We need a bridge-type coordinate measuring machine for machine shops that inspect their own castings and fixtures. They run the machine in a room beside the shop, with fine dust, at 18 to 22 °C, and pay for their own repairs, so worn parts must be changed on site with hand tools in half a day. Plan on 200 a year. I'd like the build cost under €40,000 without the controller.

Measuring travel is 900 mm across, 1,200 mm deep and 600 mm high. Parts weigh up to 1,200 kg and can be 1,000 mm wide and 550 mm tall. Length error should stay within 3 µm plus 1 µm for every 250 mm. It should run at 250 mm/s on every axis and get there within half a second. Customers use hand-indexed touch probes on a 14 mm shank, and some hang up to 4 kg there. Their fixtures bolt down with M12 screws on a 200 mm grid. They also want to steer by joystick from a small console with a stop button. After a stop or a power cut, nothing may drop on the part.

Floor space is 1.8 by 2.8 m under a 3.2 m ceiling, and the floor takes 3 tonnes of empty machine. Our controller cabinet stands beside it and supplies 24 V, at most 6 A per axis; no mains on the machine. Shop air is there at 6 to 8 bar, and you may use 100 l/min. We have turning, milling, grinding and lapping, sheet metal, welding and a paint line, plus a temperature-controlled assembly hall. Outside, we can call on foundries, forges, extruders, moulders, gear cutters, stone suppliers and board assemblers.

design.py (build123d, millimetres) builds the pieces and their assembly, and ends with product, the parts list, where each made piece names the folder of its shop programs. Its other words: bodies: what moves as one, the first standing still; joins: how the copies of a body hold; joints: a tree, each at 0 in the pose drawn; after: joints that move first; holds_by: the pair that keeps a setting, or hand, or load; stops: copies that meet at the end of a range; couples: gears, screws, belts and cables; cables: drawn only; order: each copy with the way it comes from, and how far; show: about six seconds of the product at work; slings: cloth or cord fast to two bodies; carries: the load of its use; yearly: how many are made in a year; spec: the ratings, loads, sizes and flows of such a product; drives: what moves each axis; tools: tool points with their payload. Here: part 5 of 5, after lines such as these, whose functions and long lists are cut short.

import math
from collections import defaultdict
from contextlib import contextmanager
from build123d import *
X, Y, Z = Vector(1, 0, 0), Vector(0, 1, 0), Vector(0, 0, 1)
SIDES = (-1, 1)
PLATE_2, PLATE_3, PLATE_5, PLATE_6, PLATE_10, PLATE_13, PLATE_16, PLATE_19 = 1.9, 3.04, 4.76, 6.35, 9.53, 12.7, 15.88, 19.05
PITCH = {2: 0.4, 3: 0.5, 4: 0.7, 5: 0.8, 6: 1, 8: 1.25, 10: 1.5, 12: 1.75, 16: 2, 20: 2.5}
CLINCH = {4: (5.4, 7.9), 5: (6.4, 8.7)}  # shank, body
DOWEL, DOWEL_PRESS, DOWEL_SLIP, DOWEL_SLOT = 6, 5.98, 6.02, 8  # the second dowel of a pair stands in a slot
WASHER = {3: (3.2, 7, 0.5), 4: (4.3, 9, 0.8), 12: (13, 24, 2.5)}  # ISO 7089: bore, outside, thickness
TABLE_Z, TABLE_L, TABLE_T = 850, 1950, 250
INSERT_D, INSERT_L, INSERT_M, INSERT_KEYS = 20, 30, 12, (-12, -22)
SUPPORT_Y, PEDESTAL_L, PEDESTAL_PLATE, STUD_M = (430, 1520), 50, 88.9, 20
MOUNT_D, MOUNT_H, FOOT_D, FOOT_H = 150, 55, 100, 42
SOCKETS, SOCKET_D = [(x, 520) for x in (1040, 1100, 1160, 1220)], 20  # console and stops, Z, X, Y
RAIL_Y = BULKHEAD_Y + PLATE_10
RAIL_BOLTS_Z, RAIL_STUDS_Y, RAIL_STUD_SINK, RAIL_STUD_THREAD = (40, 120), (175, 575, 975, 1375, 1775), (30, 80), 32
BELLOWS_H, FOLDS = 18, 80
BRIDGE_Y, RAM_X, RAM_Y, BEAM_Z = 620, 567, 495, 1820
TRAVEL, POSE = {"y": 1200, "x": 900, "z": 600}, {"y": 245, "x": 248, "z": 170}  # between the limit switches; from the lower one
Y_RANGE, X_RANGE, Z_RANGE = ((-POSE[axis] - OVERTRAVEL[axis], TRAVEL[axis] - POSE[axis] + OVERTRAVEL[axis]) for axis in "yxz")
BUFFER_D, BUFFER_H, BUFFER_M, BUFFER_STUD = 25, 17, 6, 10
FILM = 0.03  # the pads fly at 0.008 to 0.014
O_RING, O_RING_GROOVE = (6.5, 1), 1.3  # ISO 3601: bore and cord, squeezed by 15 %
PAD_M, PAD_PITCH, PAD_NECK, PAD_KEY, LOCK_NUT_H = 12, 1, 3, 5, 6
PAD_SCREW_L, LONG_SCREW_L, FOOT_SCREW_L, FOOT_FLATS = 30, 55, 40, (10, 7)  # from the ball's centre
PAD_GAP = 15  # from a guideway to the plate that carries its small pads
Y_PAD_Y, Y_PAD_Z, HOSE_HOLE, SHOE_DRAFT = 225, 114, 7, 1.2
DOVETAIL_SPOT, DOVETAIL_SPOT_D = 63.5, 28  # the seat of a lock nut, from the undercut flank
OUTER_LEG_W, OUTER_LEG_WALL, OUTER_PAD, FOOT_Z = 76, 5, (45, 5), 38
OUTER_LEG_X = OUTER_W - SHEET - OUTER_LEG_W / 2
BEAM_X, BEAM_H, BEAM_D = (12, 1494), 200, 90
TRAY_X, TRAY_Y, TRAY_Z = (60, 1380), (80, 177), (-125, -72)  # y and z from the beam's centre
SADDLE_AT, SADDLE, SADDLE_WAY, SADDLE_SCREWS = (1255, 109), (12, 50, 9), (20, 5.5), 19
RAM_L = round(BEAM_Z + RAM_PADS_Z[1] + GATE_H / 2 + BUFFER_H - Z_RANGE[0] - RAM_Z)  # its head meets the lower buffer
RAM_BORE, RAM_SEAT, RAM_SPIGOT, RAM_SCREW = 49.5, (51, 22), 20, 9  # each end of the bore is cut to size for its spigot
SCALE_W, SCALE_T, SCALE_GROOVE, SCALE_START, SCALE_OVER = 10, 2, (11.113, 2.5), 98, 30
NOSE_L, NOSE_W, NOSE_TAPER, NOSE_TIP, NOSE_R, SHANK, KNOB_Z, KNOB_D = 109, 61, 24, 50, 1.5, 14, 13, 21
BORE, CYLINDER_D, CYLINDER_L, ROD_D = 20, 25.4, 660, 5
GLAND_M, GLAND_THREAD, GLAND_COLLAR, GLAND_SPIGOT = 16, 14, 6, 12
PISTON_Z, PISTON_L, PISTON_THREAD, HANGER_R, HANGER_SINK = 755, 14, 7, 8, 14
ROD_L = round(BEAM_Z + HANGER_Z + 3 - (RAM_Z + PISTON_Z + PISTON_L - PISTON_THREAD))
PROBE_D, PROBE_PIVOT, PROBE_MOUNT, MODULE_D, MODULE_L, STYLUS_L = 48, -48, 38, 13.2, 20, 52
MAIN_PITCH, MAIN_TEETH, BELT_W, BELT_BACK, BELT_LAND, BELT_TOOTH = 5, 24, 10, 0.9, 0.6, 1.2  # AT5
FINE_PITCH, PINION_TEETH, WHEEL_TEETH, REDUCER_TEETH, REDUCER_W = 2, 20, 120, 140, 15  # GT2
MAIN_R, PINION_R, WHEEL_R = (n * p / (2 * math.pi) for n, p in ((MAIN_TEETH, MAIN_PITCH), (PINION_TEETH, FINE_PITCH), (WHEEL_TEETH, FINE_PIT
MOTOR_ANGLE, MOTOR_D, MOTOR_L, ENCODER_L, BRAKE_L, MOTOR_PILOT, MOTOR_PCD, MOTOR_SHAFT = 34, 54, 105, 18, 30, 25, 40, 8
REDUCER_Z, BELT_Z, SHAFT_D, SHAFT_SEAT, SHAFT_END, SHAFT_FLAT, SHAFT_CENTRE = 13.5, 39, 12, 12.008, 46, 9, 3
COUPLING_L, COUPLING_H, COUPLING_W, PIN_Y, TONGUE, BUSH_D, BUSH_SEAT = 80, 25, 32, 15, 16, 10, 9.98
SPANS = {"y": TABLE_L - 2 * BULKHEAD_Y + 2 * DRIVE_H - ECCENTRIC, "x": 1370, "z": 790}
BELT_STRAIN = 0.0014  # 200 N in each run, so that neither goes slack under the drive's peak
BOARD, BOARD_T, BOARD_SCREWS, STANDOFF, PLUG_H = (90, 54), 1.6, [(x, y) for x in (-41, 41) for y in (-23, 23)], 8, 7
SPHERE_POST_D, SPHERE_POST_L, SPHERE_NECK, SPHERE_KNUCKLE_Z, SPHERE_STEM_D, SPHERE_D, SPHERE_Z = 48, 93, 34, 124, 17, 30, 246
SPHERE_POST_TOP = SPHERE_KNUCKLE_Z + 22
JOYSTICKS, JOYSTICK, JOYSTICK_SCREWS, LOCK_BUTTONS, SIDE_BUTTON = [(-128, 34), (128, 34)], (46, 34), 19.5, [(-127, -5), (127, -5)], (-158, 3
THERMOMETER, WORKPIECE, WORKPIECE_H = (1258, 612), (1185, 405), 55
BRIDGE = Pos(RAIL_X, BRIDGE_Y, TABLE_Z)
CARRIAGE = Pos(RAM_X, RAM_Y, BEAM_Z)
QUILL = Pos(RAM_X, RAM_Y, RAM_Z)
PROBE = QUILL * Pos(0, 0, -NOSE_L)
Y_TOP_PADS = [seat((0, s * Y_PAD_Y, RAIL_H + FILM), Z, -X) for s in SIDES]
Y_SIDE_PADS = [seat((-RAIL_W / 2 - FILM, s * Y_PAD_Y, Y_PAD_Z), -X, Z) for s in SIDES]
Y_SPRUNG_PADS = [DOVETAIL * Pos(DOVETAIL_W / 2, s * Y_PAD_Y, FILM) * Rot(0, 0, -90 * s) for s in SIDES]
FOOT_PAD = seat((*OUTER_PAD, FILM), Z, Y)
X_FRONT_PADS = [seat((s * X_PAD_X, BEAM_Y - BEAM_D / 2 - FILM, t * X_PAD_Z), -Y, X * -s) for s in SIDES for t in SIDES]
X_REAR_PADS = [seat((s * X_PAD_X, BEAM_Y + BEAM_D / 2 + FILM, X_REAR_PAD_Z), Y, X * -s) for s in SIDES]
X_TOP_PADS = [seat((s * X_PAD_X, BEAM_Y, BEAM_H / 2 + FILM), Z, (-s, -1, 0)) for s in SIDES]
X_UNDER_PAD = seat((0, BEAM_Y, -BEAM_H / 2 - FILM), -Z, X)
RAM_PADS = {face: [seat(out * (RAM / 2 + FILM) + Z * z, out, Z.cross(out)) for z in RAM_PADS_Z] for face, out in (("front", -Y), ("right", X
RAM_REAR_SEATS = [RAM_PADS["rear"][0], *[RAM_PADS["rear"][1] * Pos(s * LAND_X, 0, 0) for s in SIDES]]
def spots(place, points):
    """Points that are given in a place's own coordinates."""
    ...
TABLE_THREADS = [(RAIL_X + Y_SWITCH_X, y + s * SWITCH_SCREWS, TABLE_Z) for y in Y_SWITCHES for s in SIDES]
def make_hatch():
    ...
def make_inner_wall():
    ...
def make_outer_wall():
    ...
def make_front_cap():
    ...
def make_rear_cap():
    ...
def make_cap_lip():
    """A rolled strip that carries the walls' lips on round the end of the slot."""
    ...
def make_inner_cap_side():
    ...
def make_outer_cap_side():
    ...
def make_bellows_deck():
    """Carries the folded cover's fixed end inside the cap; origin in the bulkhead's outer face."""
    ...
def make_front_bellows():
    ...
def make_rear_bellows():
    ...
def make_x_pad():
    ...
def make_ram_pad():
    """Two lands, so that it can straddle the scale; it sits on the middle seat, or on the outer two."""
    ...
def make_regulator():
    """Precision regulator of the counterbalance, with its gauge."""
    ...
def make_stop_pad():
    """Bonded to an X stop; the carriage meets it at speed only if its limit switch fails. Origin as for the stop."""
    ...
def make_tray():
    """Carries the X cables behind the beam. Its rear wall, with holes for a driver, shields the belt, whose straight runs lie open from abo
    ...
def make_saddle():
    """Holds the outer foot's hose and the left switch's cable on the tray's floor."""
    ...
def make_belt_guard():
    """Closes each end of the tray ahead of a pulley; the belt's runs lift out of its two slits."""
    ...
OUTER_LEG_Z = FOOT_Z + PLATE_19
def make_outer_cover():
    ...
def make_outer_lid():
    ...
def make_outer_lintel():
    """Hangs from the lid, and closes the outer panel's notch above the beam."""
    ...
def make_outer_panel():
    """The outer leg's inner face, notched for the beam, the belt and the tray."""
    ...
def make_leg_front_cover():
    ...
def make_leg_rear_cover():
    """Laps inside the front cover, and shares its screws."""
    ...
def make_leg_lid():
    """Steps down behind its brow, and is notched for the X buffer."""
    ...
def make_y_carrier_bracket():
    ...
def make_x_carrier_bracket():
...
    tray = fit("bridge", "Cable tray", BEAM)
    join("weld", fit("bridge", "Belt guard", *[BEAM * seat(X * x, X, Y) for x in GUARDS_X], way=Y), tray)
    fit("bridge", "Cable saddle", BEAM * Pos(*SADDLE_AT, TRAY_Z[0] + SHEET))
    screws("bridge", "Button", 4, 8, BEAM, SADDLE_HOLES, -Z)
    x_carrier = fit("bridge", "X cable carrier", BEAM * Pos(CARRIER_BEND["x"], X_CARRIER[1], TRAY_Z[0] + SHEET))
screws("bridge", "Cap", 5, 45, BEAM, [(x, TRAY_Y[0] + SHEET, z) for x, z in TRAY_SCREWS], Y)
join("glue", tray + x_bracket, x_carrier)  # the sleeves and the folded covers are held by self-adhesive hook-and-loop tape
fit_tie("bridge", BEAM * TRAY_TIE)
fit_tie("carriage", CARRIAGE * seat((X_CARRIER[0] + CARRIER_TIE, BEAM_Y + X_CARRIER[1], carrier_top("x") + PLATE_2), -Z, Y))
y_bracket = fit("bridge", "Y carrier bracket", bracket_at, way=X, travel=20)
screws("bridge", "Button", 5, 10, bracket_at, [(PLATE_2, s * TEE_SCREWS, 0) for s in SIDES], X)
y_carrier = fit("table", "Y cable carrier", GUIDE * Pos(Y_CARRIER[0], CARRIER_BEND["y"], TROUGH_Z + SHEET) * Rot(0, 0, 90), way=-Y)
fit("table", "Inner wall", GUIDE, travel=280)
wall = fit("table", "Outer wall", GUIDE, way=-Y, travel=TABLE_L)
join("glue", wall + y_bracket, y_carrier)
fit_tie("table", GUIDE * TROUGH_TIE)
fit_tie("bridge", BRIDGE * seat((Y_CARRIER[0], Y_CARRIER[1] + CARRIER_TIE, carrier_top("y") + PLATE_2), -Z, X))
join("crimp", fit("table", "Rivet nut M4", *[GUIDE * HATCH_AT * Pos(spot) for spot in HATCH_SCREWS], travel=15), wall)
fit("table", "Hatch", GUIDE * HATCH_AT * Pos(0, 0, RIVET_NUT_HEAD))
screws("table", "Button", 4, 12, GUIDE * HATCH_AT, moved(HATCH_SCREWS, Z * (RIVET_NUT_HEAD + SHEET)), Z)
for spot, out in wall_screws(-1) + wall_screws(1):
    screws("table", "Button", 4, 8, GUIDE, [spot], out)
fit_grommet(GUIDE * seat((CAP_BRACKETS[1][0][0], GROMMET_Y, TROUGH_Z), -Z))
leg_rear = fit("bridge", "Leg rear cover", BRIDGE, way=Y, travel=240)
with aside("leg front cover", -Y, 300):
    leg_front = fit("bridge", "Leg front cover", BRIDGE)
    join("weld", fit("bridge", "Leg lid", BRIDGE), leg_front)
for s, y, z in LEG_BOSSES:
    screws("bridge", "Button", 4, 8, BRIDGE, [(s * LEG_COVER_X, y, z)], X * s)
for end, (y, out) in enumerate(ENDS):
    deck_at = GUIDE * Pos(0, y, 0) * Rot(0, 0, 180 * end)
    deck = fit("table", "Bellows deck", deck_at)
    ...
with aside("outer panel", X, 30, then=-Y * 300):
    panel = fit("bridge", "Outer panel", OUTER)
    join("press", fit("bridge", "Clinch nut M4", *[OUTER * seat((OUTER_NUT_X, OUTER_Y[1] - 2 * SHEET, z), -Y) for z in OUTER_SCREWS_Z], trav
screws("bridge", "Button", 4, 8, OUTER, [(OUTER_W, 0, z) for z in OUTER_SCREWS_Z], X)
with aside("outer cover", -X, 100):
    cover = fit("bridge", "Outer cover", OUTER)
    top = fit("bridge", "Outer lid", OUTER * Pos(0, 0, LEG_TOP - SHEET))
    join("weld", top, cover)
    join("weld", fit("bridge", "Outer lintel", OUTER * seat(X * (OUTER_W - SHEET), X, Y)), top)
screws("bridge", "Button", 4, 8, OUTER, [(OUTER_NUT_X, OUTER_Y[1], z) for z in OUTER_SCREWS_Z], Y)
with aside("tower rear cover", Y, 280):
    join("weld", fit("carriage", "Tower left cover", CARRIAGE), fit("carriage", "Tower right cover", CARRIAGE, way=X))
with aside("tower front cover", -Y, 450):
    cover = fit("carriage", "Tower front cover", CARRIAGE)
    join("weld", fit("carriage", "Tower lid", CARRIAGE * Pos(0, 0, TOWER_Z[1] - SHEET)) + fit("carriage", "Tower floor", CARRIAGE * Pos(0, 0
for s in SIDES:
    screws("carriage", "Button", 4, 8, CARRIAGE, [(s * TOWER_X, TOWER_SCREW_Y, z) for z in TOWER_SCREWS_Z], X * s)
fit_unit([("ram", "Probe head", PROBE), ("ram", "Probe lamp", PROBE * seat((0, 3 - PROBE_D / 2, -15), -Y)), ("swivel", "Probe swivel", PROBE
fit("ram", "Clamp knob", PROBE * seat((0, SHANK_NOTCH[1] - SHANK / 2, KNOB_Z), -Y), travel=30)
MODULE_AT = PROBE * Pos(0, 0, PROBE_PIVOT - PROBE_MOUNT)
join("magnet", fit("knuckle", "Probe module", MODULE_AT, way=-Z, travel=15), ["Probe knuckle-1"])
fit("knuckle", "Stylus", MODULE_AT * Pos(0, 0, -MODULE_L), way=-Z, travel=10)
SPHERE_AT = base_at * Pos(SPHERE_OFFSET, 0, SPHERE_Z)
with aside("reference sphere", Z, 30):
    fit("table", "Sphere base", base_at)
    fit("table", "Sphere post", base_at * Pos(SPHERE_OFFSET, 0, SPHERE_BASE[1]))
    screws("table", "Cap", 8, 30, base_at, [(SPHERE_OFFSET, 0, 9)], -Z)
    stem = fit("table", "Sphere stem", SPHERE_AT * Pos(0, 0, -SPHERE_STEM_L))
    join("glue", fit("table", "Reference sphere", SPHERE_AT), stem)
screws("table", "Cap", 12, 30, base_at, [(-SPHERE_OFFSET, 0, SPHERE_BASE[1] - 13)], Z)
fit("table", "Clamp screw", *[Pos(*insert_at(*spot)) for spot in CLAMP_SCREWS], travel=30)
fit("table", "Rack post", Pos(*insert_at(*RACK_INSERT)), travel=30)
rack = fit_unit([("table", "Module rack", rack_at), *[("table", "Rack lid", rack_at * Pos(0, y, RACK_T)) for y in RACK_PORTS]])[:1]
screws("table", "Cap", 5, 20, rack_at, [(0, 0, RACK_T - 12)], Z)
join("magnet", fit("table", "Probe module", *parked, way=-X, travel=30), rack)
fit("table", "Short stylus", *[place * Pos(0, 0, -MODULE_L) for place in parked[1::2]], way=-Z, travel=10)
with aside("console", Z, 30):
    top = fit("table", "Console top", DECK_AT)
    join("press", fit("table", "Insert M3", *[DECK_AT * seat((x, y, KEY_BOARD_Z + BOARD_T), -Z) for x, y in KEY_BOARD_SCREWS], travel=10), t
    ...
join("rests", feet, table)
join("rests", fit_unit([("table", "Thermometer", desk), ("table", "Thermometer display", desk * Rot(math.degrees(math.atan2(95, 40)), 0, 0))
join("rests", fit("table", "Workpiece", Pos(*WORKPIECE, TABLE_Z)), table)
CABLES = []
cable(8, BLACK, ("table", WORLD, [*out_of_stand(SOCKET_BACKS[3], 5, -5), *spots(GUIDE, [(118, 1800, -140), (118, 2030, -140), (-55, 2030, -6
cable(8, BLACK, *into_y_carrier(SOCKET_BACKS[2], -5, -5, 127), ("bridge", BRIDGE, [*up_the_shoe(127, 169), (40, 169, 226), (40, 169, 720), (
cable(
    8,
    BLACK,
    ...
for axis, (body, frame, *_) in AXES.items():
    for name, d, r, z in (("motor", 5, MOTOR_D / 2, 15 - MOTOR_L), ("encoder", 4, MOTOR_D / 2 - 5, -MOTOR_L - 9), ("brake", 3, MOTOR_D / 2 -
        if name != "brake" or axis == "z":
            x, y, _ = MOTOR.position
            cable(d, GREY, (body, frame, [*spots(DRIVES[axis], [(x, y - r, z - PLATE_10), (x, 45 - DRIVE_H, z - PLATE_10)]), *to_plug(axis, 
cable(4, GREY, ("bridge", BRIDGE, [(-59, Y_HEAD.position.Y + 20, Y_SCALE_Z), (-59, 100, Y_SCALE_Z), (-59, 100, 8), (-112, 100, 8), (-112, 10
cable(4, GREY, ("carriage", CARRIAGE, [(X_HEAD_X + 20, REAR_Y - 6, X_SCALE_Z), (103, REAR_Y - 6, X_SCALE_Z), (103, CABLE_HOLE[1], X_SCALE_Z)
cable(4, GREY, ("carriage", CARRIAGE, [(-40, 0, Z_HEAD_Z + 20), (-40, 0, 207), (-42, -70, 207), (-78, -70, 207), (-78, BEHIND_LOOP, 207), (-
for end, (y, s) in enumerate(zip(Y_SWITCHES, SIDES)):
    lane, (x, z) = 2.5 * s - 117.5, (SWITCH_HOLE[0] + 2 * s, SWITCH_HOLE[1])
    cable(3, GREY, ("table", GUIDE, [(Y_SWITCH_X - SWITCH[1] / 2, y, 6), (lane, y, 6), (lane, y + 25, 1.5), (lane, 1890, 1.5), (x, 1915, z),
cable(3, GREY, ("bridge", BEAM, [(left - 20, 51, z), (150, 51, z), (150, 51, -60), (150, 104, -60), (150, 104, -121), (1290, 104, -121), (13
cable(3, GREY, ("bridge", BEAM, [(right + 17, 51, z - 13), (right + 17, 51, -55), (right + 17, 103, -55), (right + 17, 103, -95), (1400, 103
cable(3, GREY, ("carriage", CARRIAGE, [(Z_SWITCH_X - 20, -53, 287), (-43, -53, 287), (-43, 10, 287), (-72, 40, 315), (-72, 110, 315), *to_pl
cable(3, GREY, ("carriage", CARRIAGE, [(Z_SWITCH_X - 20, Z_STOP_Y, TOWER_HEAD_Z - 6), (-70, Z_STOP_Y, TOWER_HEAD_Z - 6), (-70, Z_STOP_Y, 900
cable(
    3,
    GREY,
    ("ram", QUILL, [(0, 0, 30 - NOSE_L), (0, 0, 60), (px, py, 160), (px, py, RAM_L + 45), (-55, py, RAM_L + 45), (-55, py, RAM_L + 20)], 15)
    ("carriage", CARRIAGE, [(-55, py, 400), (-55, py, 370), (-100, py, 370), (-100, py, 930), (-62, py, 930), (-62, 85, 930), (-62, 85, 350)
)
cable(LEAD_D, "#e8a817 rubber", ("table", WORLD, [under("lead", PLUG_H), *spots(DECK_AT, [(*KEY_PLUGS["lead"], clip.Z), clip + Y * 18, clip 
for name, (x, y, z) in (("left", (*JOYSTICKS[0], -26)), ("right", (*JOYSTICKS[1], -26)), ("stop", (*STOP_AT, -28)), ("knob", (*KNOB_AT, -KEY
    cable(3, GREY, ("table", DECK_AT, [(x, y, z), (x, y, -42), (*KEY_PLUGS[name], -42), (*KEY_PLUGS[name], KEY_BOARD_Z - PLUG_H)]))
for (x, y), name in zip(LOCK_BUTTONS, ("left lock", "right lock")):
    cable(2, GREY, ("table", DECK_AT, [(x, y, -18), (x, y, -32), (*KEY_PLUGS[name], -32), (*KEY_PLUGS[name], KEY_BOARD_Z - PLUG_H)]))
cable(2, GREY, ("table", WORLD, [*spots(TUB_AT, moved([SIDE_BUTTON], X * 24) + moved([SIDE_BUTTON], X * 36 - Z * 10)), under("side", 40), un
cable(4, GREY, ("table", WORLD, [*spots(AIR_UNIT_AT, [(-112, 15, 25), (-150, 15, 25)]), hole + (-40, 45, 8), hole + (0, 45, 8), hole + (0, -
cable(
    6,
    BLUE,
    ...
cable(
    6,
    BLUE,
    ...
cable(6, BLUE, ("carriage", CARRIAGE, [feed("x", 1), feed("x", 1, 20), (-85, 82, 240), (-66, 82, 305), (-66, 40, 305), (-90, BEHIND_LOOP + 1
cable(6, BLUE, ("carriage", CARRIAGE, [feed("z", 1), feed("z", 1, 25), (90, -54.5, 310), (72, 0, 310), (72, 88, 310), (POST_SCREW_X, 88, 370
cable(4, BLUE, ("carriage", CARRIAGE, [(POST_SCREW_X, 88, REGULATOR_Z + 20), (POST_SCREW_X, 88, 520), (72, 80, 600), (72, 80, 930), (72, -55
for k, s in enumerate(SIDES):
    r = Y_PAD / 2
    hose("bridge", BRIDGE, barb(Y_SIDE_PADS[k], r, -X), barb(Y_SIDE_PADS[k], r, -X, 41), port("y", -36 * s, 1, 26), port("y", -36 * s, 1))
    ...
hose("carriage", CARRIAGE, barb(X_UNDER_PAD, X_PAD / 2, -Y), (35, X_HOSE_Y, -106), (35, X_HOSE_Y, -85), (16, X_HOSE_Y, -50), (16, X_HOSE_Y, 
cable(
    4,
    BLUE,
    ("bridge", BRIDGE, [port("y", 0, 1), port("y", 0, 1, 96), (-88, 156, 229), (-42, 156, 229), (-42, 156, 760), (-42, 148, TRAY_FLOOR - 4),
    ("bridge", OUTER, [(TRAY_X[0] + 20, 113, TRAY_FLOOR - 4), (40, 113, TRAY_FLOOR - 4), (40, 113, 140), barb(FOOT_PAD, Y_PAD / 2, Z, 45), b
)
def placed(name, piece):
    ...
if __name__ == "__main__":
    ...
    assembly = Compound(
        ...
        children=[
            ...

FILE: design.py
            *placed("Stop pad", make_stop_pad()),  # Stop pad
            *placed("X pad", make_x_pad()),  # X pad
            *placed("Carriage body", make_carriage_body()),  # Carriage body
            *placed("Top plate", make_top_plate()),  # Top plate
            *placed("Keeper", make_keeper()),  # Keeper
            *placed("Rear plate", make_rear_plate()),  # Rear plate
            *placed("X buffer", make_x_buffer()),  # X buffer
            *placed("Ram pad", make_ram_pad()),  # Ram pad
            *placed("Ram", make_ram()),  # Ram
            *placed("Z scale", make_scale(RAM_L - SCALE_START - 15)),  # Z scale
            *placed("Ram nose", make_ram_nose()),  # Ram nose
            *placed("Feed tube", make_feed_tube()),  # Feed tube
            *placed("Piston", make_piston()),  # Piston
            *placed("Gland", make_gland()),  # Gland
            *placed("Cylinder", make_cylinder()),  # Cylinder
            *placed("Ram head", make_ram_head()),  # Ram head
            *placed("Ram gate", make_ram_gate()),  # Ram gate
            *placed("Left post", make_left_post()),  # Left post
            *placed("Right post", make_right_post()),  # Right post
            *placed("Tower head", make_tower_head()),  # Tower head
            *placed("Lock nut M5", lock_nut_m5()),  # Lock nut M5
            *placed("Hanger", make_hanger()),  # Hanger
            *placed("Regulator", make_regulator()),  # Regulator
            *placed("Standoff", standoff()),  # Standoff
            *placed("Axis board", make_axis_board()),  # Axis board
            *placed("Drive bracket", make_drive_bracket()),  # Drive bracket
            *placed("Bearing cup", make_bearing_cup()),  # Bearing cup
            *placed("Drive shaft", make_drive_shaft()),  # Drive shaft
            *placed("6001 inner ring", ring(12, 17.1, 8)),  # 6001 inner ring
            *placed("6001 outer ring", ring(17.7, 28, 8)),  # 6001 outer ring
            *placed("Servo motor", make_motor()),  # Servo motor
            *placed("Servo rotor", make_rotor()),  # Servo rotor
            *placed("Pinion", make_pinion()),  # Pinion
            *placed("Reducer wheel", make_wheel()),  # Reducer wheel
            *placed("Reducer belt", make_reducer_belt()),  # Reducer belt
            *placed("Main pulley", make_main_pulley()),  # Main pulley
            *placed("Idler bracket", make_idler_bracket()),  # Idler bracket
            *placed("Idler", make_idler()),  # Idler
            *placed("6803 inner ring", ring(17, 19.9, 5)),  # 6803 inner ring
            *placed("6803 outer ring", ring(20.5, 26, 5)),  # 6803 outer ring
            *placed("Eccentric", make_eccentric()),  # Eccentric
            *placed("Idler spacer", make_idler_spacer()),  # Idler spacer
            *placed("Coupling tee", make_coupling_tee()),  # Coupling tee
            *placed("Coupling bush", ring(DOWEL + 0.03, BUSH_D, TONGUE)),  # Coupling bush
            *placed("Y belt", make_main_belt("y")),  # Y belt
            *placed("Coupling yoke", make_coupling_yoke()),  # Coupling yoke
            *placed("Belt clamp", make_belt_clamp()),  # Belt clamp
            *placed("Coupling spring", make_coupling_spring()),  # Coupling spring
            *placed("Dowel 6x80", dowel(80)),  # Dowel 6x80
            *placed("X belt", make_main_belt("x")),  # X belt
            *placed("Braked motor", make_motor()),  # Braked motor
            *placed("Braked rotor", make_rotor()),  # Braked rotor
            *placed("Motor brake", make_brake()),  # Motor brake
            *placed("Z belt", make_main_belt("z")),  # Z belt
            *placed("X carrier bracket", make_x_carrier_bracket()),  # X carrier bracket
            *placed("Tray spacer", ring(5.3, 10, TRAY_Y[0] - BEAM_D / 2)),  # Tray spacer
            *placed("Cable tray", make_tray()),  # Cable tray
            *placed("Belt guard", make_belt_guard()),  # Belt guard
            *placed("Cable saddle", make_saddle()),  # Cable saddle
            *placed("Cable tie", make_cable_tie()),  # Cable tie
            *placed("X cable carrier", make_x_carrier()),  # X cable carrier
            *placed("Y carrier bracket", make_y_carrier_bracket()),  # Y carrier bracket
            *placed("Y cable carrier", make_y_carrier()),  # Y cable carrier
            *placed("Inner wall", make_inner_wall()),  # Inner wall
            *placed("Outer wall", make_outer_wall()),  # Outer wall
            *placed("Rivet nut M4", rivet_nut()),  # Rivet nut M4
            *placed("Hatch", make_hatch()),  # Hatch
            *placed("Leg rear cover", make_leg_rear_cover()),  # Leg rear cover
            *placed("Leg front cover", make_leg_front_cover()),  # Leg front cover
            *placed("Leg lid", make_leg_lid()),  # Leg lid
            *placed("Bellows deck", make_bellows_deck()),  # Bellows deck
            *placed("Front bellows", make_front_bellows()),  # Front bellows
            *placed("Front cap", make_front_cap()),  # Front cap
            *placed("Cap lip", make_cap_lip()),  # Cap lip
            *placed("Inner cap side", make_inner_cap_side()),  # Inner cap side
            *placed("Outer cap side", make_outer_cap_side()),  # Outer cap side
            *placed("Rear bellows", make_rear_bellows()),  # Rear bellows
            *placed("Rear cap", make_rear_cap()),  # Rear cap
            *placed("Outer panel", make_outer_panel()),  # Outer panel
            *placed("Clinch nut M4", clinch_nut(4)),  # Clinch nut M4
            *placed("Outer cover", make_outer_cover()),  # Outer cover
            *placed("Outer lid", make_outer_lid()),  # Outer lid
            *placed("Outer lintel", make_outer_lintel()),  # Outer lintel
            *placed("Tower left cover", make_tower_left_cover()),  # Tower left cover
            *placed("Tower right cover", make_tower_right_cover()),  # Tower right cover
            *placed("Tower front cover", make_tower_front_cover()),  # Tower front cover
            *placed("Tower lid", make_tower_lid()),  # Tower lid
            *placed("Tower floor", make_tower_floor()),  # Tower floor
            *placed("Probe head", make_probe_head()),  # Probe head
            *placed("Probe lamp", make_probe_lamp()),  # Probe lamp
            *placed("Probe swivel", make_probe_swivel()),  # Probe swivel
            *placed("Probe knuckle", make_probe_knuckle()),  # Probe knuckle
            *placed("Clamp knob", make_clamp_knob()),  # Clamp knob
            *placed("Probe module", make_module()),  # Probe module
            *placed("Stylus", make_stylus()),  # Stylus
            *placed("Sphere base", make_sphere_base()),  # Sphere base
            *placed("Sphere post", make_sphere_post()),  # Sphere post
            *placed("Sphere stem", make_sphere_stem()),  # Sphere stem
            *placed("Reference sphere", make_sphere()),  # Reference sphere
            *placed("Clamp screw", cap_screw(INSERT_M, 25)),  # Clamp screw
            *placed("Rack post", make_rack_post()),  # Rack post
            *placed("Module rack", make_rack()),  # Module rack
            *placed("Rack lid", make_rack_lid()),  # Rack lid
            *placed("Short stylus", make_stylus(26)),  # Short stylus
            *placed("Console top", make_console_top()),  # Console top
            *placed("Key panel", make_key_panel()),  # Key panel
            *placed("Joystick", make_joystick()),  # Joystick
            *placed("Joystick grip", make_joystick_grip()),  # Joystick grip
            *placed("Lock button", make_push_button(7, 10, 4, 18)),  # Lock button
            *placed("Ring nut M7", make_ring_nut(7, 10, 2)),  # Ring nut M7
            *placed("Stop collar", make_stop_body()),  # Stop collar
            *placed("Stop button", make_stop_head()),  # Stop button
            *placed("Ring nut M16", make_ring_nut(16, 20, 3)),  # Ring nut M16
            *placed("Speed potentiometer", make_potentiometer()),  # Speed potentiometer
            *placed("Speed knob", make_speed_knob()),  # Speed knob
            *placed("Key mat", make_key_mat()),  # Key mat
            *placed("Key board", make_key_board()),  # Key board
            *placed("Display", make_display()),  # Display
            *placed("Insert M3", heat_set_insert()),  # Insert M3
            *placed("Console tub", make_console_tub()),  # Console tub
            *placed("Console base", make_console_base()),  # Console base
            *placed("Lead grommet", make_lead_grommet()),  # Lead grommet
            *placed("Lead clip", make_lead_clip()),  # Lead clip
            *placed("Side button", make_push_button(16, 24, 9, 24)),  # Side button
            *placed("Console foot", rubber_foot()),  # Console foot
            *placed("Tapping screw 2.9x13", tapping_screw(13)),  # Tapping screw 2.9x13
            *placed("Thermometer", make_thermometer()),  # Thermometer
            *placed("Thermometer display", make_thermometer_display()),  # Thermometer display
            *placed("Workpiece", make_workpiece()),  # Workpiece
            *placed("Washer M3", ring(*WASHER[3])),  # Washer M3
            *placed("Washer M4", ring(*WASHER[4])),  # Washer M4
            *placed("Washer M12", ring(*WASHER[12])),  # Washer M12
            *placed("Button screw M3x5", button_screw(3, 5)),  # Button screw M3x5
            *placed("Button screw M3x6", button_screw(3, 6)),  # Button screw M3x6
            *placed("Button screw M3x8", button_screw(3, 8)),  # Button screw M3x8
            *placed("Button screw M4x8", button_screw(4, 8)),  # Button screw M4x8
            *placed("Button screw M4x12", button_screw(4, 12)),  # Button screw M4x12
            *placed("Button screw M4x16", button_screw(4, 16)),  # Button screw M4x16
            *placed("Button screw M5x10", button_screw(5, 10)),  # Button screw M5x10
            *placed("Button screw M5x12", button_screw(5, 12)),  # Button screw M5x12
            *placed("Cap screw M3x12", cap_screw(3, 12)),  # Cap screw M3x12
            *placed("Cap screw M3x14", cap_screw(3, 14)),  # Cap screw M3x14
            *placed("Cap screw M4x10", cap_screw(4, 10)),  # Cap screw M4x10
            *placed("Cap screw M4x12", cap_screw(4, 12)),  # Cap screw M4x12
            *placed("Cap screw M4x14", cap_screw(4, 14)),  # Cap screw M4x14
            *placed("Cap screw M4x25", cap_screw(4, 25)),  # Cap screw M4x25
            *placed("Cap screw M5x16", cap_screw(5, 16)),  # Cap screw M5x16
            *placed("Cap screw M5x20", cap_screw(5, 20)),  # Cap screw M5x20
            *placed("Cap screw M5x45", cap_screw(5, 45)),  # Cap screw M5x45
            *placed("Cap screw M6x14", cap_screw(6, 14)),  # Cap screw M6x14
            *placed("Cap screw M6x18", cap_screw(6, 18)),  # Cap screw M6x18
            *placed("Cap screw M6x20", cap_screw(6, 20)),  # Cap screw M6x20
            *placed("Cap screw M6x25", cap_screw(6, 25)),  # Cap screw M6x25
            *placed("Cap screw M6x30", cap_screw(6, 30)),  # Cap screw M6x30
            *placed("Cap screw M6x45", cap_screw(6, 45)),  # Cap screw M6x45
            *placed("Cap screw M8x25", cap_screw(8, 25)),  # Cap screw M8x25
            *placed("Cap screw M8x30", cap_screw(8, 30)),  # Cap screw M8x30
            *placed("Cap screw M8x35", cap_screw(8, 35)),  # Cap screw M8x35
            *placed("Cap screw M10x30", cap_screw(10, 30)),  # Cap screw M10x30
            *placed("Cap screw M10x35", cap_screw(10, 35)),  # Cap screw M10x35
            *placed("Cap screw M12x30", cap_screw(12, 30)),  # Cap screw M12x30
            *placed("Cap screw M12x200", cap_screw(12, 200)),  # Cap screw M12x200
            *placed("Set screw M4x5", set_screw(4, 5)),  # Set screw M4x5
            *placed("Set screw M4x8", set_screw(4, 8)),  # Set screw M4x8
            *placed("Sunk screw M4x12", sunk_screw(4, 12)),  # Sunk screw M4x12
            *placed("Sunk screw M5x20", sunk_screw(5, 20)),  # Sunk screw M5x20
        ]
    )


# ---------------------------------------------------------------- Product

OFF_WHITE, SATIN_BLACK, HARD_COAT, BLACK_ANODISED = "#d3cec6 paint", "#161616 paint", "#6f6458 anodised", "#161616 anodised"
ALU, PROFILE, CASTING, ALU_SHEET = "aluminium 6061-T6", "aluminium 6063-T6", "aluminium A356", "aluminium 5052-H32"
STEEL, STEEL_SHEET, STAINLESS = "mild steel S235", "steel DC01", "stainless steel 303"
SCREW_NORMS = {"Cap": "ISO4762", "Button": "ISO7380", "Sunk": "ISO10642", "Set": "ISO4026"}


def male(d, start, end, pitch=None):
    """A thread between two points, or between two heights on the z axis."""
    start, end = (xyz(Z * at if isinstance(at, (int, float)) else Vector(at)) for at in (start, end))
    return {"male": True, "d": d, "pitch": pitch or PITCH[d], "from": start, "to": end}


def female(d, start, end, pitch=None):
    return {**male(d, start, end, pitch), "male": False}


def pad_threads(pads, start, end):
    return [female(PAD_M, *spots(pad, [(0, 0, start - FILM), (0, 0, end - FILM)]), PAD_PITCH) for pad in pads]

PLANNED_THREADS = {
    "Pedestal plate": [female(STUD_M, 0, PLATE_19)],
    "Ball screw": [male(PAD_M, PAD_NECK, PAD_SCREW_L, PAD_PITCH)],
    "Foot screw": [male(PAD_M, PAD_NECK + FOOT_FLATS[1], FOOT_SCREW_L, PAD_PITCH)],
    "Preload screw": [male(PAD_M, PAD_NECK, PAD_SCREW_L, PAD_PITCH)],
    "Long preload screw": [male(PAD_M, PAD_NECK, LONG_SCREW_L, PAD_PITCH)],
    "Shoe": pad_threads(Y_TOP_PADS, 21, 41) + pad_threads(Y_SIDE_PADS, 22, 38) + pad_threads(Y_SPRUNG_PADS, 43, DOVETAIL_SPOT),
    "Outer foot": pad_threads([Pos(-OUTER_LEG_X, 0, -FOOT_Z) * FOOT_PAD], FOOT_Z, OUTER_LEG_Z),
    "Carriage body": pad_threads(X_FRONT_PADS, PAD_GAP, 33) + pad_threads(RAM_REAR_SEATS + RAM_PADS["left"] + RAM_PADS["right"], 17, 32.5),
    "Top plate": pad_threads(X_TOP_PADS, PAD_GAP, PAD_GAP + PLATE_16),
    "Rear plate": pad_threads(X_REAR_PADS, PAD_GAP, PAD_GAP + PLATE_13),
    "Keeper": pad_threads([X_UNDER_PAD], PAD_GAP, PAD_GAP + PLATE_13),
    "Ram gate": [female(PAD_M, (0, 0, 0), (0, -PLATE_13, 0), PAD_PITCH)],
    "Ram nose": [female(6, (0, -28, KNOB_Z), (0, -SHANK / 2, KNOB_Z))],
    "Clamp knob": [male(6, 0, 23.5)],
    "Ram head": [female(GLAND_M, -RAM_SPIGOT, GLAND_THREAD + 2 - RAM_SPIGOT)],
    "Gland": [male(GLAND_M, 4, GLAND_THREAD)],
    "Piston": [female(ROD_D, PISTON_L, PISTON_L - PISTON_THREAD - 1)],
    "Feed tube": [male(ROD_D, 0, 10), male(ROD_D, ROD_L, ROD_L - 26)],
    "Hanger": [female(ROD_D, 12, 1 - HANGER_R)],
    "Sphere post": [female(8, SPHERE_POST_TOP, SPHERE_POST_TOP - 14)],
    "Sphere stem": [male(8, -3, -12)],
    "Rack post": [male(INSERT_M, -4, -18)],
    "Table insert": [female(INSERT_M, 0, -INSERT_L)],
}


def made(material, finish, *names):
    threads = lambda name: {"threads": PLANNED_THREADS[name]} if name in PLANNED_THREADS else {}
    return {name: {"folder": name.lower().replace(" ", "_"), "material": material, "finish": finish, **threads(name)} for name in names}


def bought(what, material, finish, grams, *threads, **more):
    return {"bought": what, "material": material, "finish": finish, "grams": grams, **({"threads": list(threads)} if threads else {}), **more}


def norm(name):
    return {"bought": name}


def belt_teeth(span):
    """Of a main belt as bought."""
    return round((2 * span / MAIN_PITCH + MAIN_TEETH) / (1 + BELT_STRAIN))


MOTOR_NAME = "DC servo motor 24 V 65 W 0.4 N m 1550 rpm with 500-line encoder"
BRAKED_NAME = MOTOR_NAME + " and spring-applied brake 24 V 1 N m"
MOTOR_THREADS = [female(4, spot, Vector(spot) - Z * 9) for spot in MOTOR_SCREWS]
RAIL_THREADS = [female(10, (0, y, z), (0, y + 25 * s, z)) for y, s in ((RAIL_Y, 1), (TABLE_L - RAIL_Y, -1)) for z in RAIL_BOLTS_Z]
RAIL_THREADS += [female(12, (0, y, 0), (0, y, RAIL_STUD_THREAD)) for y in RAIL_STUDS_Y]
HEAD_NAME = "hand-indexed touch-trigger probe head with notched shank, lock and lamp 5 V"
JOYSTICK_NAME, STOP_NAME, RACK_NAME, DESK_NAME = "Hall joystick 5 V", "emergency stop 16 mm 2 NC 24 V", "six-port probe module rack", "desk thermometer"

PIECES = {
    **made(STEEL, SATIN_BLACK, "Stand rail", "Stand cross rail", "Stand post", "Rail cap", "Pedestal", "Pedestal plate"),
    **made(STEEL_SHEET, SATIN_BLACK, "Front panel", "Rear panel", "Left panel", "Right panel"),
    **made(STEEL_SHEET, OFF_WHITE, "Inner wall", "Outer wall", "Hatch", "Front cap", "Rear cap", "Inner cap side", "Outer cap side"),
    **made(STEEL_SHEET, "zinc steel", "Cap bracket", "Bellows deck", "Head bracket", "X carrier bracket", "Y carrier bracket"),
    **made(ALU_SHEET, OFF_WHITE, "Outer cover", "Outer lid", "Outer lintel", "Outer panel", "Leg front cover", "Leg rear cover", "Leg lid", "Cable tray", "Belt guard"),
    **made(ALU_SHEET, OFF_WHITE, "Tower front cover", "Tower left cover", "Tower right cover", "Tower lid", "Tower floor"),
    **made(ALU_SHEET, "#2b2b2d paint", "Key panel"),
    **made(CASTING, "aluminium", "Shoe", "Drive leg", "Carriage body"),
    **made(ALU, HARD_COAT, "Beam", "Ram", "Y pad", "X pad", "Ram pad"),
    **made(PROFILE, "aluminium", "Outer leg", "Left post", "Right post"),
    **made(ALU, "aluminium", "Front bulkhead", "Rear bulkhead", "Y stop", "X stop", "Outer foot", "Top plate", "Rear plate", "Keeper", "Ram gate", "Tower head", "Ram head"),
    **made(ALU, "aluminium", "Drive bracket", "Bearing cup", "Idler bracket", "Idler", "Idler spacer", "Coupling yoke", "Coupling tee", "Belt clamp"),
    **made(ALU, BLACK_ANODISED, "Ram nose", "Sphere base", "Sphere post", "Rack post"),
    **made(STAINLESS, "stainless steel", "Table insert", "Ball screw", "Preload screw", "Eccentric", "Hanger"),
    **made("alloy steel 42CrMo4", "steel", "Drive shaft"),
    **made("stainless steel 304", "stainless steel", "Feed tube"),
    **made("free-cutting steel 11SMnPb30", "blackened steel", "Sphere stem", "Clamp knob"),
    **made("brass C360", "brass", "Gland", "Piston"),
    **made("spring steel", "steel", "Coupling spring"),
    **made("acetal (POM)", "black plastic", "X buffer"),
    **made("ABS", "#c9c9c8 plastic", "Console top"),
    **made("ABS", "#9a968a plastic", "Console tub"),
    **made("silicone", "white rubber", "Key mat"),
    **made("FR4", "green", "Axis board", "Key board"),
    **made(STAINLESS, "stainless steel", "Foot screw", "Long preload screw", "Plunger"),
    **made(STEEL_SHEET, "zinc steel", "X head bracket"),
    **made(STEEL_SHEET, OFF_WHITE, "Cap lip"),
    **made(STEEL, "zinc steel", "Console base"),
    "Table": bought("granite surface plate 1950 x 1500 x 250, DIN 876", "granite", "#1b1d1b paint", 2050000, *[female(3, spot, Vector(spot) - Z * 8) for spot in TABLE_THREADS]),
    "Y rail": bought("lapped granite dovetail guideway 100 x 160 x 1921, DIN 876", "granite", "#1b1d1b paint", 73500, *RAIL_THREADS),
    "Track tape": bought("marking tape 32 mm", "PVC", "#d8cf5a plastic", 15, flexible=True),
    "Levelling foot": bought("machine foot 100 x M20, 20 kN", "steel", "zinc steel", 1150, male(STUD_M, FOOT_H, FOOT_H + 75)),
    "Table mount": bought("elastomer levelling mount 150 x M20, 20 kN", "steel", "blackened steel", 3200, male(STUD_M, -MOUNT_H, -MOUNT_H - 70)),
    "Socket": bought("circular panel socket M20, 2 poles 10 A and 26 poles 2 A", "brass", "nickel", 40, male(SOCKET_D, 0, -18, 1)),
    "Socket nut": bought("panel nut M20 x 1", "brass", "nickel", 5, female(SOCKET_D, 0, 3, 1)),
    "Lead grommet": bought("oval rubber bush 54 x 12 with one flange", "rubber", "black rubber", 2, flexible=True),
    "Lead clip": bought("nylon P-clip 6 mm, 10 wide", "PA6", "black plastic", 0.7),
    "Cable tie": bought("push-mount cable tie 4.8 x 200 for an oval hole 6.2 x 12.2, nylon, 220 N", "PA6", "black plastic", 1.5, flexible=True),
    "Cable saddle": bought("nylon cable saddle 20 x 5.5 with two M4 inserts, 38 apart", "PA6", "black plastic", 6, *[female(4, (0, s * SADDLE_SCREWS, 0), (0, s * SADDLE_SCREWS, SADDLE[2])) for s in SIDES]),
    "Rivet nut M4": bought("blind rivet nut M4, flat head, sheet 0.5-3, steel", "steel", "zinc steel", 1.4, female(4, -5.5, -10)),
    "Grommet": bought("rubber grommet 40 x 32, 1.5 mm panel", "rubber", "black rubber", 5, flexible=True),
    "Air unit": bought("air service unit G1/4, 10 bar: shut-off valve, two filters, regulator, gauge, pressure switch", "aluminium", "grey paint", 1600),
    "Regulator": bought("precision air regulator 0.1 to 4 bar with gauge", "aluminium", "grey paint", 160),
    "Manifold": bought("push-in distributor, 2 x 6 mm and 10 x 4 mm", "PA6", "black plastic", 45),
    "Elbow": bought("barbed elbow M5 for 4 mm tube", "brass", "nickel", 3, male(5, 0, -4)),
    "Blanking plug": bought("blanking plug for a 4 mm push-in fitting", "PBT", "black plastic", 0.4),
    "Jewel": bought("sapphire orifice 2.45 x 1.5, bore 0.2", "ceramic", "clear", 0.03),
    SOFT_STACK: bought("eight disc springs DIN 2093 A 8 x 4.2 x 0.4 in series, 4.8 free", "spring steel", "blackened steel", 0.9),
    **{name: bought("nine disc springs DIN 2093 A 8 x 4.2 x 0.4 nested in threes, 4.2 free", "spring steel", "blackened steel", 1) for name in (STIFF_STACK, DOVETAIL_STACK)},
    "Cylinder": bought("honed pneumatic cylinder tube 20 H7 x 25.4 x 660, hard-anodised", "aluminium", "aluminium", 343),
    "Coupling bush": bought("sintered bronze bush 6 x 10 x 16", "sintered bronze", "bronze", 5.3),
    "Rubber buffer": bought("rubber buffer 25 x 17, one stud M6 x 10", "rubber", "black rubber", 16, male(BUFFER_M, 0, -BUFFER_STUD)),
    "Stop pad": bought("self-adhesive buffer pad 38 x 9.5 x 10, 70 Shore A", "rubber", "black rubber", 4),
    "Limit switch": bought("flat inductive proximity switch 24 V PNP NC, 8 mm on all metals", "PBT", "#d9a514 plastic", 25),
    "Read head": bought("optical read head 5 V, 0.2 um, RS-422 with reference pulse", "aluminium", "black paint", 15),
    **{f"{axis.upper()} scale": bought(f"glass-ceramic scale 10 x 2 with reference mark, for {travel} mm", "glass", "#b9b7ab paint", round(travel / 19)) for axis, travel in TRAVEL.items()},
    "Servo motor": bought(MOTOR_NAME, "steel", "black paint", 950, *MOTOR_THREADS),
    "Servo rotor": bought(MOTOR_NAME, "steel", "steel", 350),
    "Braked motor": bought(BRAKED_NAME, "steel", "black paint", 950, *MOTOR_THREADS),
    "Braked rotor": bought(BRAKED_NAME, "steel", "steel", 350),
    "Motor brake": bought(BRAKED_NAME, "steel", "zinc steel", 300),
    "Pinion": bought("timing pulley GT2, 20 teeth, for a 15 mm belt, bore 8", "aluminium", "aluminium", 8, female(4, (MOTOR_SHAFT / 2, 0, PINION_HUB_Z), (PINION_HUB_D / 2, 0, PINION_HUB_Z))),
    "Reducer wheel": bought("timing pulley GT2, 120 teeth, without flanges, for a 15 mm belt, bore 12", "aluminium", "aluminium", 205, female(4, (SHAFT_D / 2, 0, 0), (WHEEL_R - 2, 0, 0))),
    "Main pulley": bought("timing pulley AT5, 24 teeth, for a 10 mm belt, bore 12", "aluminium", "aluminium", 45, female(4, (SHAFT_D / 2, 0, HUB_Z), (HUB_D / 2, 0, HUB_Z))),
    "Reducer belt": bought(f"timing belt GT2 x {REDUCER_TEETH * FINE_PITCH} x {REDUCER_W}", "rubber", "black rubber", 6, flexible=True),
    **{f"{axis.upper()} belt": bought(f"timing belt AT5 x {belt_teeth(span) * MAIN_PITCH} x {BELT_W}", "rubber", "black rubber", round(span / 15), flexible=True) for axis, span in SPANS.items()},
    "Y cable carrier": bought("flat woven cable sleeve 46 x 14", "fabric", "black fabric", 170, flexible=True),
    "X cable carrier": bought("flat woven cable sleeve 46 x 14", "fabric", "black fabric", 120, flexible=True),
    "Front bellows": bought(f"folded way cover 168 wide, {FOLDS} folds, 1700 open", "fabric", "black fabric", 250, flexible=True),
    "Rear bellows": bought(f"folded way cover 168 wide, {FOLDS} folds, 1700 open", "fabric", "black fabric", 250, flexible=True),
    "Standoff": bought("hexagon standoff M3 x 8, male and female", "brass", "nickel", 2, male(3, 0, -6), female(3, STANDOFF, STANDOFF - 6)),
    "Tray spacer": bought("spacer sleeve 10 x 5.3 x 35", "aluminium", "aluminium", 5),
    "Probe head": bought(HEAD_NAME, "aluminium", SATIN_BLACK, 130),
    "Probe lamp": bought(HEAD_NAME, "PC", "red plastic", 1),
    "Probe swivel": bought(HEAD_NAME, "aluminium", SATIN_BLACK, 50),
    "Probe knuckle": bought(HEAD_NAME, "steel", SATIN_BLACK, 30),
    "Probe module": bought("touch-trigger stylus module with magnet, M2", "steel", "#55565a paint", 9, female(2, -MODULE_L, 4 - MODULE_L)),
    "Stylus": bought("stylus M2, ruby 3, 50 long", "stainless steel", "stainless steel", 2, male(2, 0, 3)),
    "Short stylus": bought("stylus M2, ruby 3, 25 long", "stainless steel", "stainless steel", 1, male(2, 0, 3)),
    "Reference sphere": bought("ceramic reference sphere 30", "ceramic", "#efe6d2 plastic", 54),
    "Module rack": bought(RACK_NAME, "steel", SATIN_BLACK, 420),
    "Rack lid": bought(RACK_NAME, "stainless steel", "stainless steel", 5),
    "Joystick": bought(JOYSTICK_NAME, "PA6", "black rubber", 60, *[female(3, (s * JOYSTICK_SCREWS, t * JOYSTICK_SCREWS, 0), (s * JOYSTICK_SCREWS, t * JOYSTICK_SCREWS, 5.5)) for s in SIDES for t in SIDES]),
    "Joystick grip": bought(JOYSTICK_NAME, "PA6", "black plastic", 12),
    "Stop collar": bought(STOP_NAME, "PA6", "yellow plastic", 15, male(16, 0, -10, 1)),
    "Stop button": bought(STOP_NAME, "PA6", "red plastic", 6),
    "Lock button": bought("push button 7 mm 24 V", "PA6", "black plastic", 3, male(7, 0, -9, 0.75)),
    "Side button": bought("push button 16 mm 24 V", "PA6", "black plastic", 10, male(16, 0, -14, 1)),
    "Ring nut M7": bought("panel nut M7 x 0.75", "brass", "nickel", 1, female(7, 0, 2, 0.75)),
    "Ring nut M16": bought("panel nut M16 x 1", "brass", "nickel", 3, female(16, 0, 3, 1)),
    "Speed potentiometer": bought("potentiometer 10k, 16 mm, knurled shaft", "steel", "zinc steel", 7, male(7, 0, 6, 0.75)),
    "Speed knob": bought("control knob 22, push-on for 6 mm", "ABS", "black plastic", 4),
    "Display": bought("graphic LCD 128 x 64, 5 V, SPI", "glass", "#cfd0f5 plastic", 20),
    "Thermometer": bought(DESK_NAME, "ABS", "white plastic", 110, prop=True),
    "Thermometer display": bought(DESK_NAME, "glass", "#55594f plastic", 10, prop=True),
    "Workpiece": bought("steel block to be measured", "steel", "steel", 1240, prop=True),
    "Nut M20": norm("ISO4032 M20"),
    "Lock nut M12x1": norm("ISO4035 M12x1"),
    "Clamp screw": {**norm("ISO4762 M12x25"), "finish": "blackened steel"},
    "O-ring": norm(f"ORING {O_RING[0]}x{O_RING[1]}"),
    "Insert M3": norm("INSERT M3x3"),
    "Lock nut M5": norm("ISO7040 M5"),
    "Console foot": norm("FOOT 20x7"),
    **{f"Washer M{m}": norm(f"ISO7089 M{m}") for m in WASHER},
    **{f"Clinch nut M{m}": norm(f"CLINCH M{m}") for m in CLINCH},
    **{f"{size} {part} ring": norm(f"BEARING {size}") for size in (6001, 6803) for part in ("inner", "outer")},
    **{name: norm(f"ISO2338 {name.split()[-1]}") for name in AT if name.startswith("Dowel")},
    **{name: norm(f"TAPPING {name.split()[-1]}") for name in AT if name.startswith("Tapping")},
    **{name: norm(f"{SCREW_NORMS[name.split()[0]]} {name.split()[-1]}") for name in AT if name.split()[0] in SCREW_NORMS and " screw M" in name},
    **{f"Button screw {size}": {**norm(f"ISO7380 {size}"), "finish": "stainless steel"} for size in ("M4x8", "M4x12", "M5x10")},  # bright on the covers
}

TIP = (MODULE_AT * Pos(0, 0, 1.5 - MODULE_L - STYLUS_L)).position
PIVOT = xyz((PROBE * Pos(0, 0, PROBE_PIVOT)).position)


def probe_at(point, seconds):
    return {"move": dict(zip("xyz", xyz(Vector(point) - TIP))), "seconds": seconds}


BALL_AT, TOUCH, WORK_TOP = SPHERE_AT.position, SPHERE_D / 2 + 1.7, Vector(*WORKPIECE, TABLE_Z + WORKPIECE_H + 1.8)

FEED_TOP = (QUILL * Pos(0, 0, PISTON_Z + PISTON_L - PISTON_THREAD + ROD_L - 1)).position

product = {
    "name": "Bridge coordinate measuring machine 900 x 1200 x 600",
    "yearly": 200,
    "pieces": PIECES,
    "bodies": dict(BODIES),
    "joins": JOINS,
    "joints": [
        # The ram is lifted before the bridge runs its whole way, to pass over the sphere; the controller's program sees to it, and no interlock
        {"name": "y", "type": "slide", "on": "table", "moves": "bridge", "at": xyz(BRIDGE.position + Z * Y_PAD_Z), "axis": [0, 1, 0], "range": list(Y_RANGE), "after": {"z": 300}},
        {"name": "x", "type": "slide", "on": "bridge", "moves": "carriage", "at": [RAM_X, BRIDGE_Y, BEAM_Z], "axis": [1, 0, 0], "range": list(X_RANGE)},
        {"name": "z", "type": "slide", "on": "carriage", "moves": "ram", "at": xyz(CARRIAGE.position), "axis": [0, 0, 1], "range": list(Z_RANGE)},
        # The head indexes in steps of 15 degrees, b from -180 to 180, and its lever locks both seats
        {"name": "b", "type": "hinge", "on": "ram", "moves": "swivel", "at": PIVOT, "axis": [0, 0, 1], "holds_by": ["Probe head-1", "Probe swivel-1"]},
        {"name": "a", "type": "hinge", "on": "swivel", "moves": "knuckle", "at": PIVOT, "axis": [-1, 0, 0], "range": [0, 90], "holds_by": ["Probe swivel-1", "Probe knuckle-1"]},
        *JOINTS,
    ],
    "stops": [
        *[{"joint": "y", "at": at, "between": ["Shoe-1", f"Rubber buffer-{k + 1}"]} for k, at in enumerate(Y_RANGE)],
        *[{"joint": "x", "at": at, "between": [f"X buffer-{k + 1}", f"Stop pad-{k + 1}"]} for k, at in enumerate(X_RANGE)],
        *[{"joint": "z", "at": at, "between": ["Ram head-1", f"Rubber buffer-{k + 3}"]} for k, at in enumerate(Z_RANGE)],
        *[{"joint": "a", "at": at, "between": ["Probe knuckle-1", "Probe swivel-1"]} for at in (0, 90)],
    ],
    "couples": COUPLES,
    "drives": MOTORS,
    "slings": [["Front bellows-1", "table", "bridge"], ["Rear bellows-1", "table", "bridge"], ["Y cable carrier-1", "table", "bridge"], ["X cable carrier-1", "bridge", "carriage"]],
    "tools": [{"on": "Ram nose-1", "at": xyz(PROBE.position), "payload_kg": 4}],
    "carries": [{"on": ["Table-1"], "newtons": 12000}],

    # Supply, all from the controller's cabinet by the four sockets of the rear panel:
    # - Drive rail, 24 V, 3.6 A rated and 5.6 A peak for each axis: a servo amplifier, which limits the current, feeds each motor by two 1 mm2 cores of its trunk cable and the axis board.
    #   Belt and coupling keep the motor's ripple from the guideway (the bridge swings on them at 5 Hz, the carriage at 9); the servo damps that swing from the difference of encoder and scale.
    # - Control rail, 24 V, 2 A: by each trunk cable to its axis board, for the limit switches and a 5 V, 0.5 A converter; by the yellow lead to the key board. Each board has its fuse.
    # - 5 V on each axis board: the motor's encoder, the read heads (Y on the X board, X and Z on the Z board) and the probe; their signals go back in the trunk.
    #   Each axis homes on its scale's reference mark, next to the home switch.
    # - Z brake: switched by the safety relay, by the Z trunk, with its diode on the Z board; it is lifted with 24 V, 0.3 A, and held with 12 V, 1.8 W.
    # - Stop loop, 24 V, two channels watched for cross faults: each has one contact of the stop button (yellow lead), and one also the air unit's pressure switch.
    #   When it opens, the amplifiers brake at peak current (20 mm for the bridge), and after 0.2 s the safety relay cuts the drive rail, the brake and the enable core of each trunk.
    #   Without that core, as in a power cut, the relay on each axis board lays 1.5 ohms across its motor, which stops the bridge in 40 mm.
    # - No mains enters the machine: both rails are PELV, earthed in the cabinet, and the sockets' shells join the trunks' screens to the stand.
    # - Air, 0.45 MPa and 60 l/min after the air unit: three distributors for the 24 pads, and a regulator for the counterbalance, at 0.22 MPa as drawn and 0.35 with 4 kg on the ram.
    "cables": CABLES,
    "order": STEPS[0],
    "show": [
        probe_at(TIP + Z * 250, 0.8),
        probe_at(BALL_AT + Z * 120, 1.4),
        probe_at(BALL_AT + Z * TOUCH, 0.6),
        probe_at(BALL_AT + (0, -40, 40), 0.3),
        probe_at(BALL_AT - Y * 40, 0.3),
        probe_at(BALL_AT - Y * TOUCH, 0.3),
        probe_at(BALL_AT + (0, -60, 200), 0.6),
        probe_at(WORK_TOP + Z * 200, 1.6),
        probe_at(WORK_TOP, 0.7),
        probe_at(TIP + Z * 60, 1.2),
    ],
    "spec": {"grams": 2500000, "volts": 24, "watts": 300, "flows": [{"of": "air", "bar": 4, "in": xyz(FEED_TOP), "out": xyz(FEED_TOP + (ROD_D / 2, 0, ROD_PORT - ROD_L + 1))}]},
}
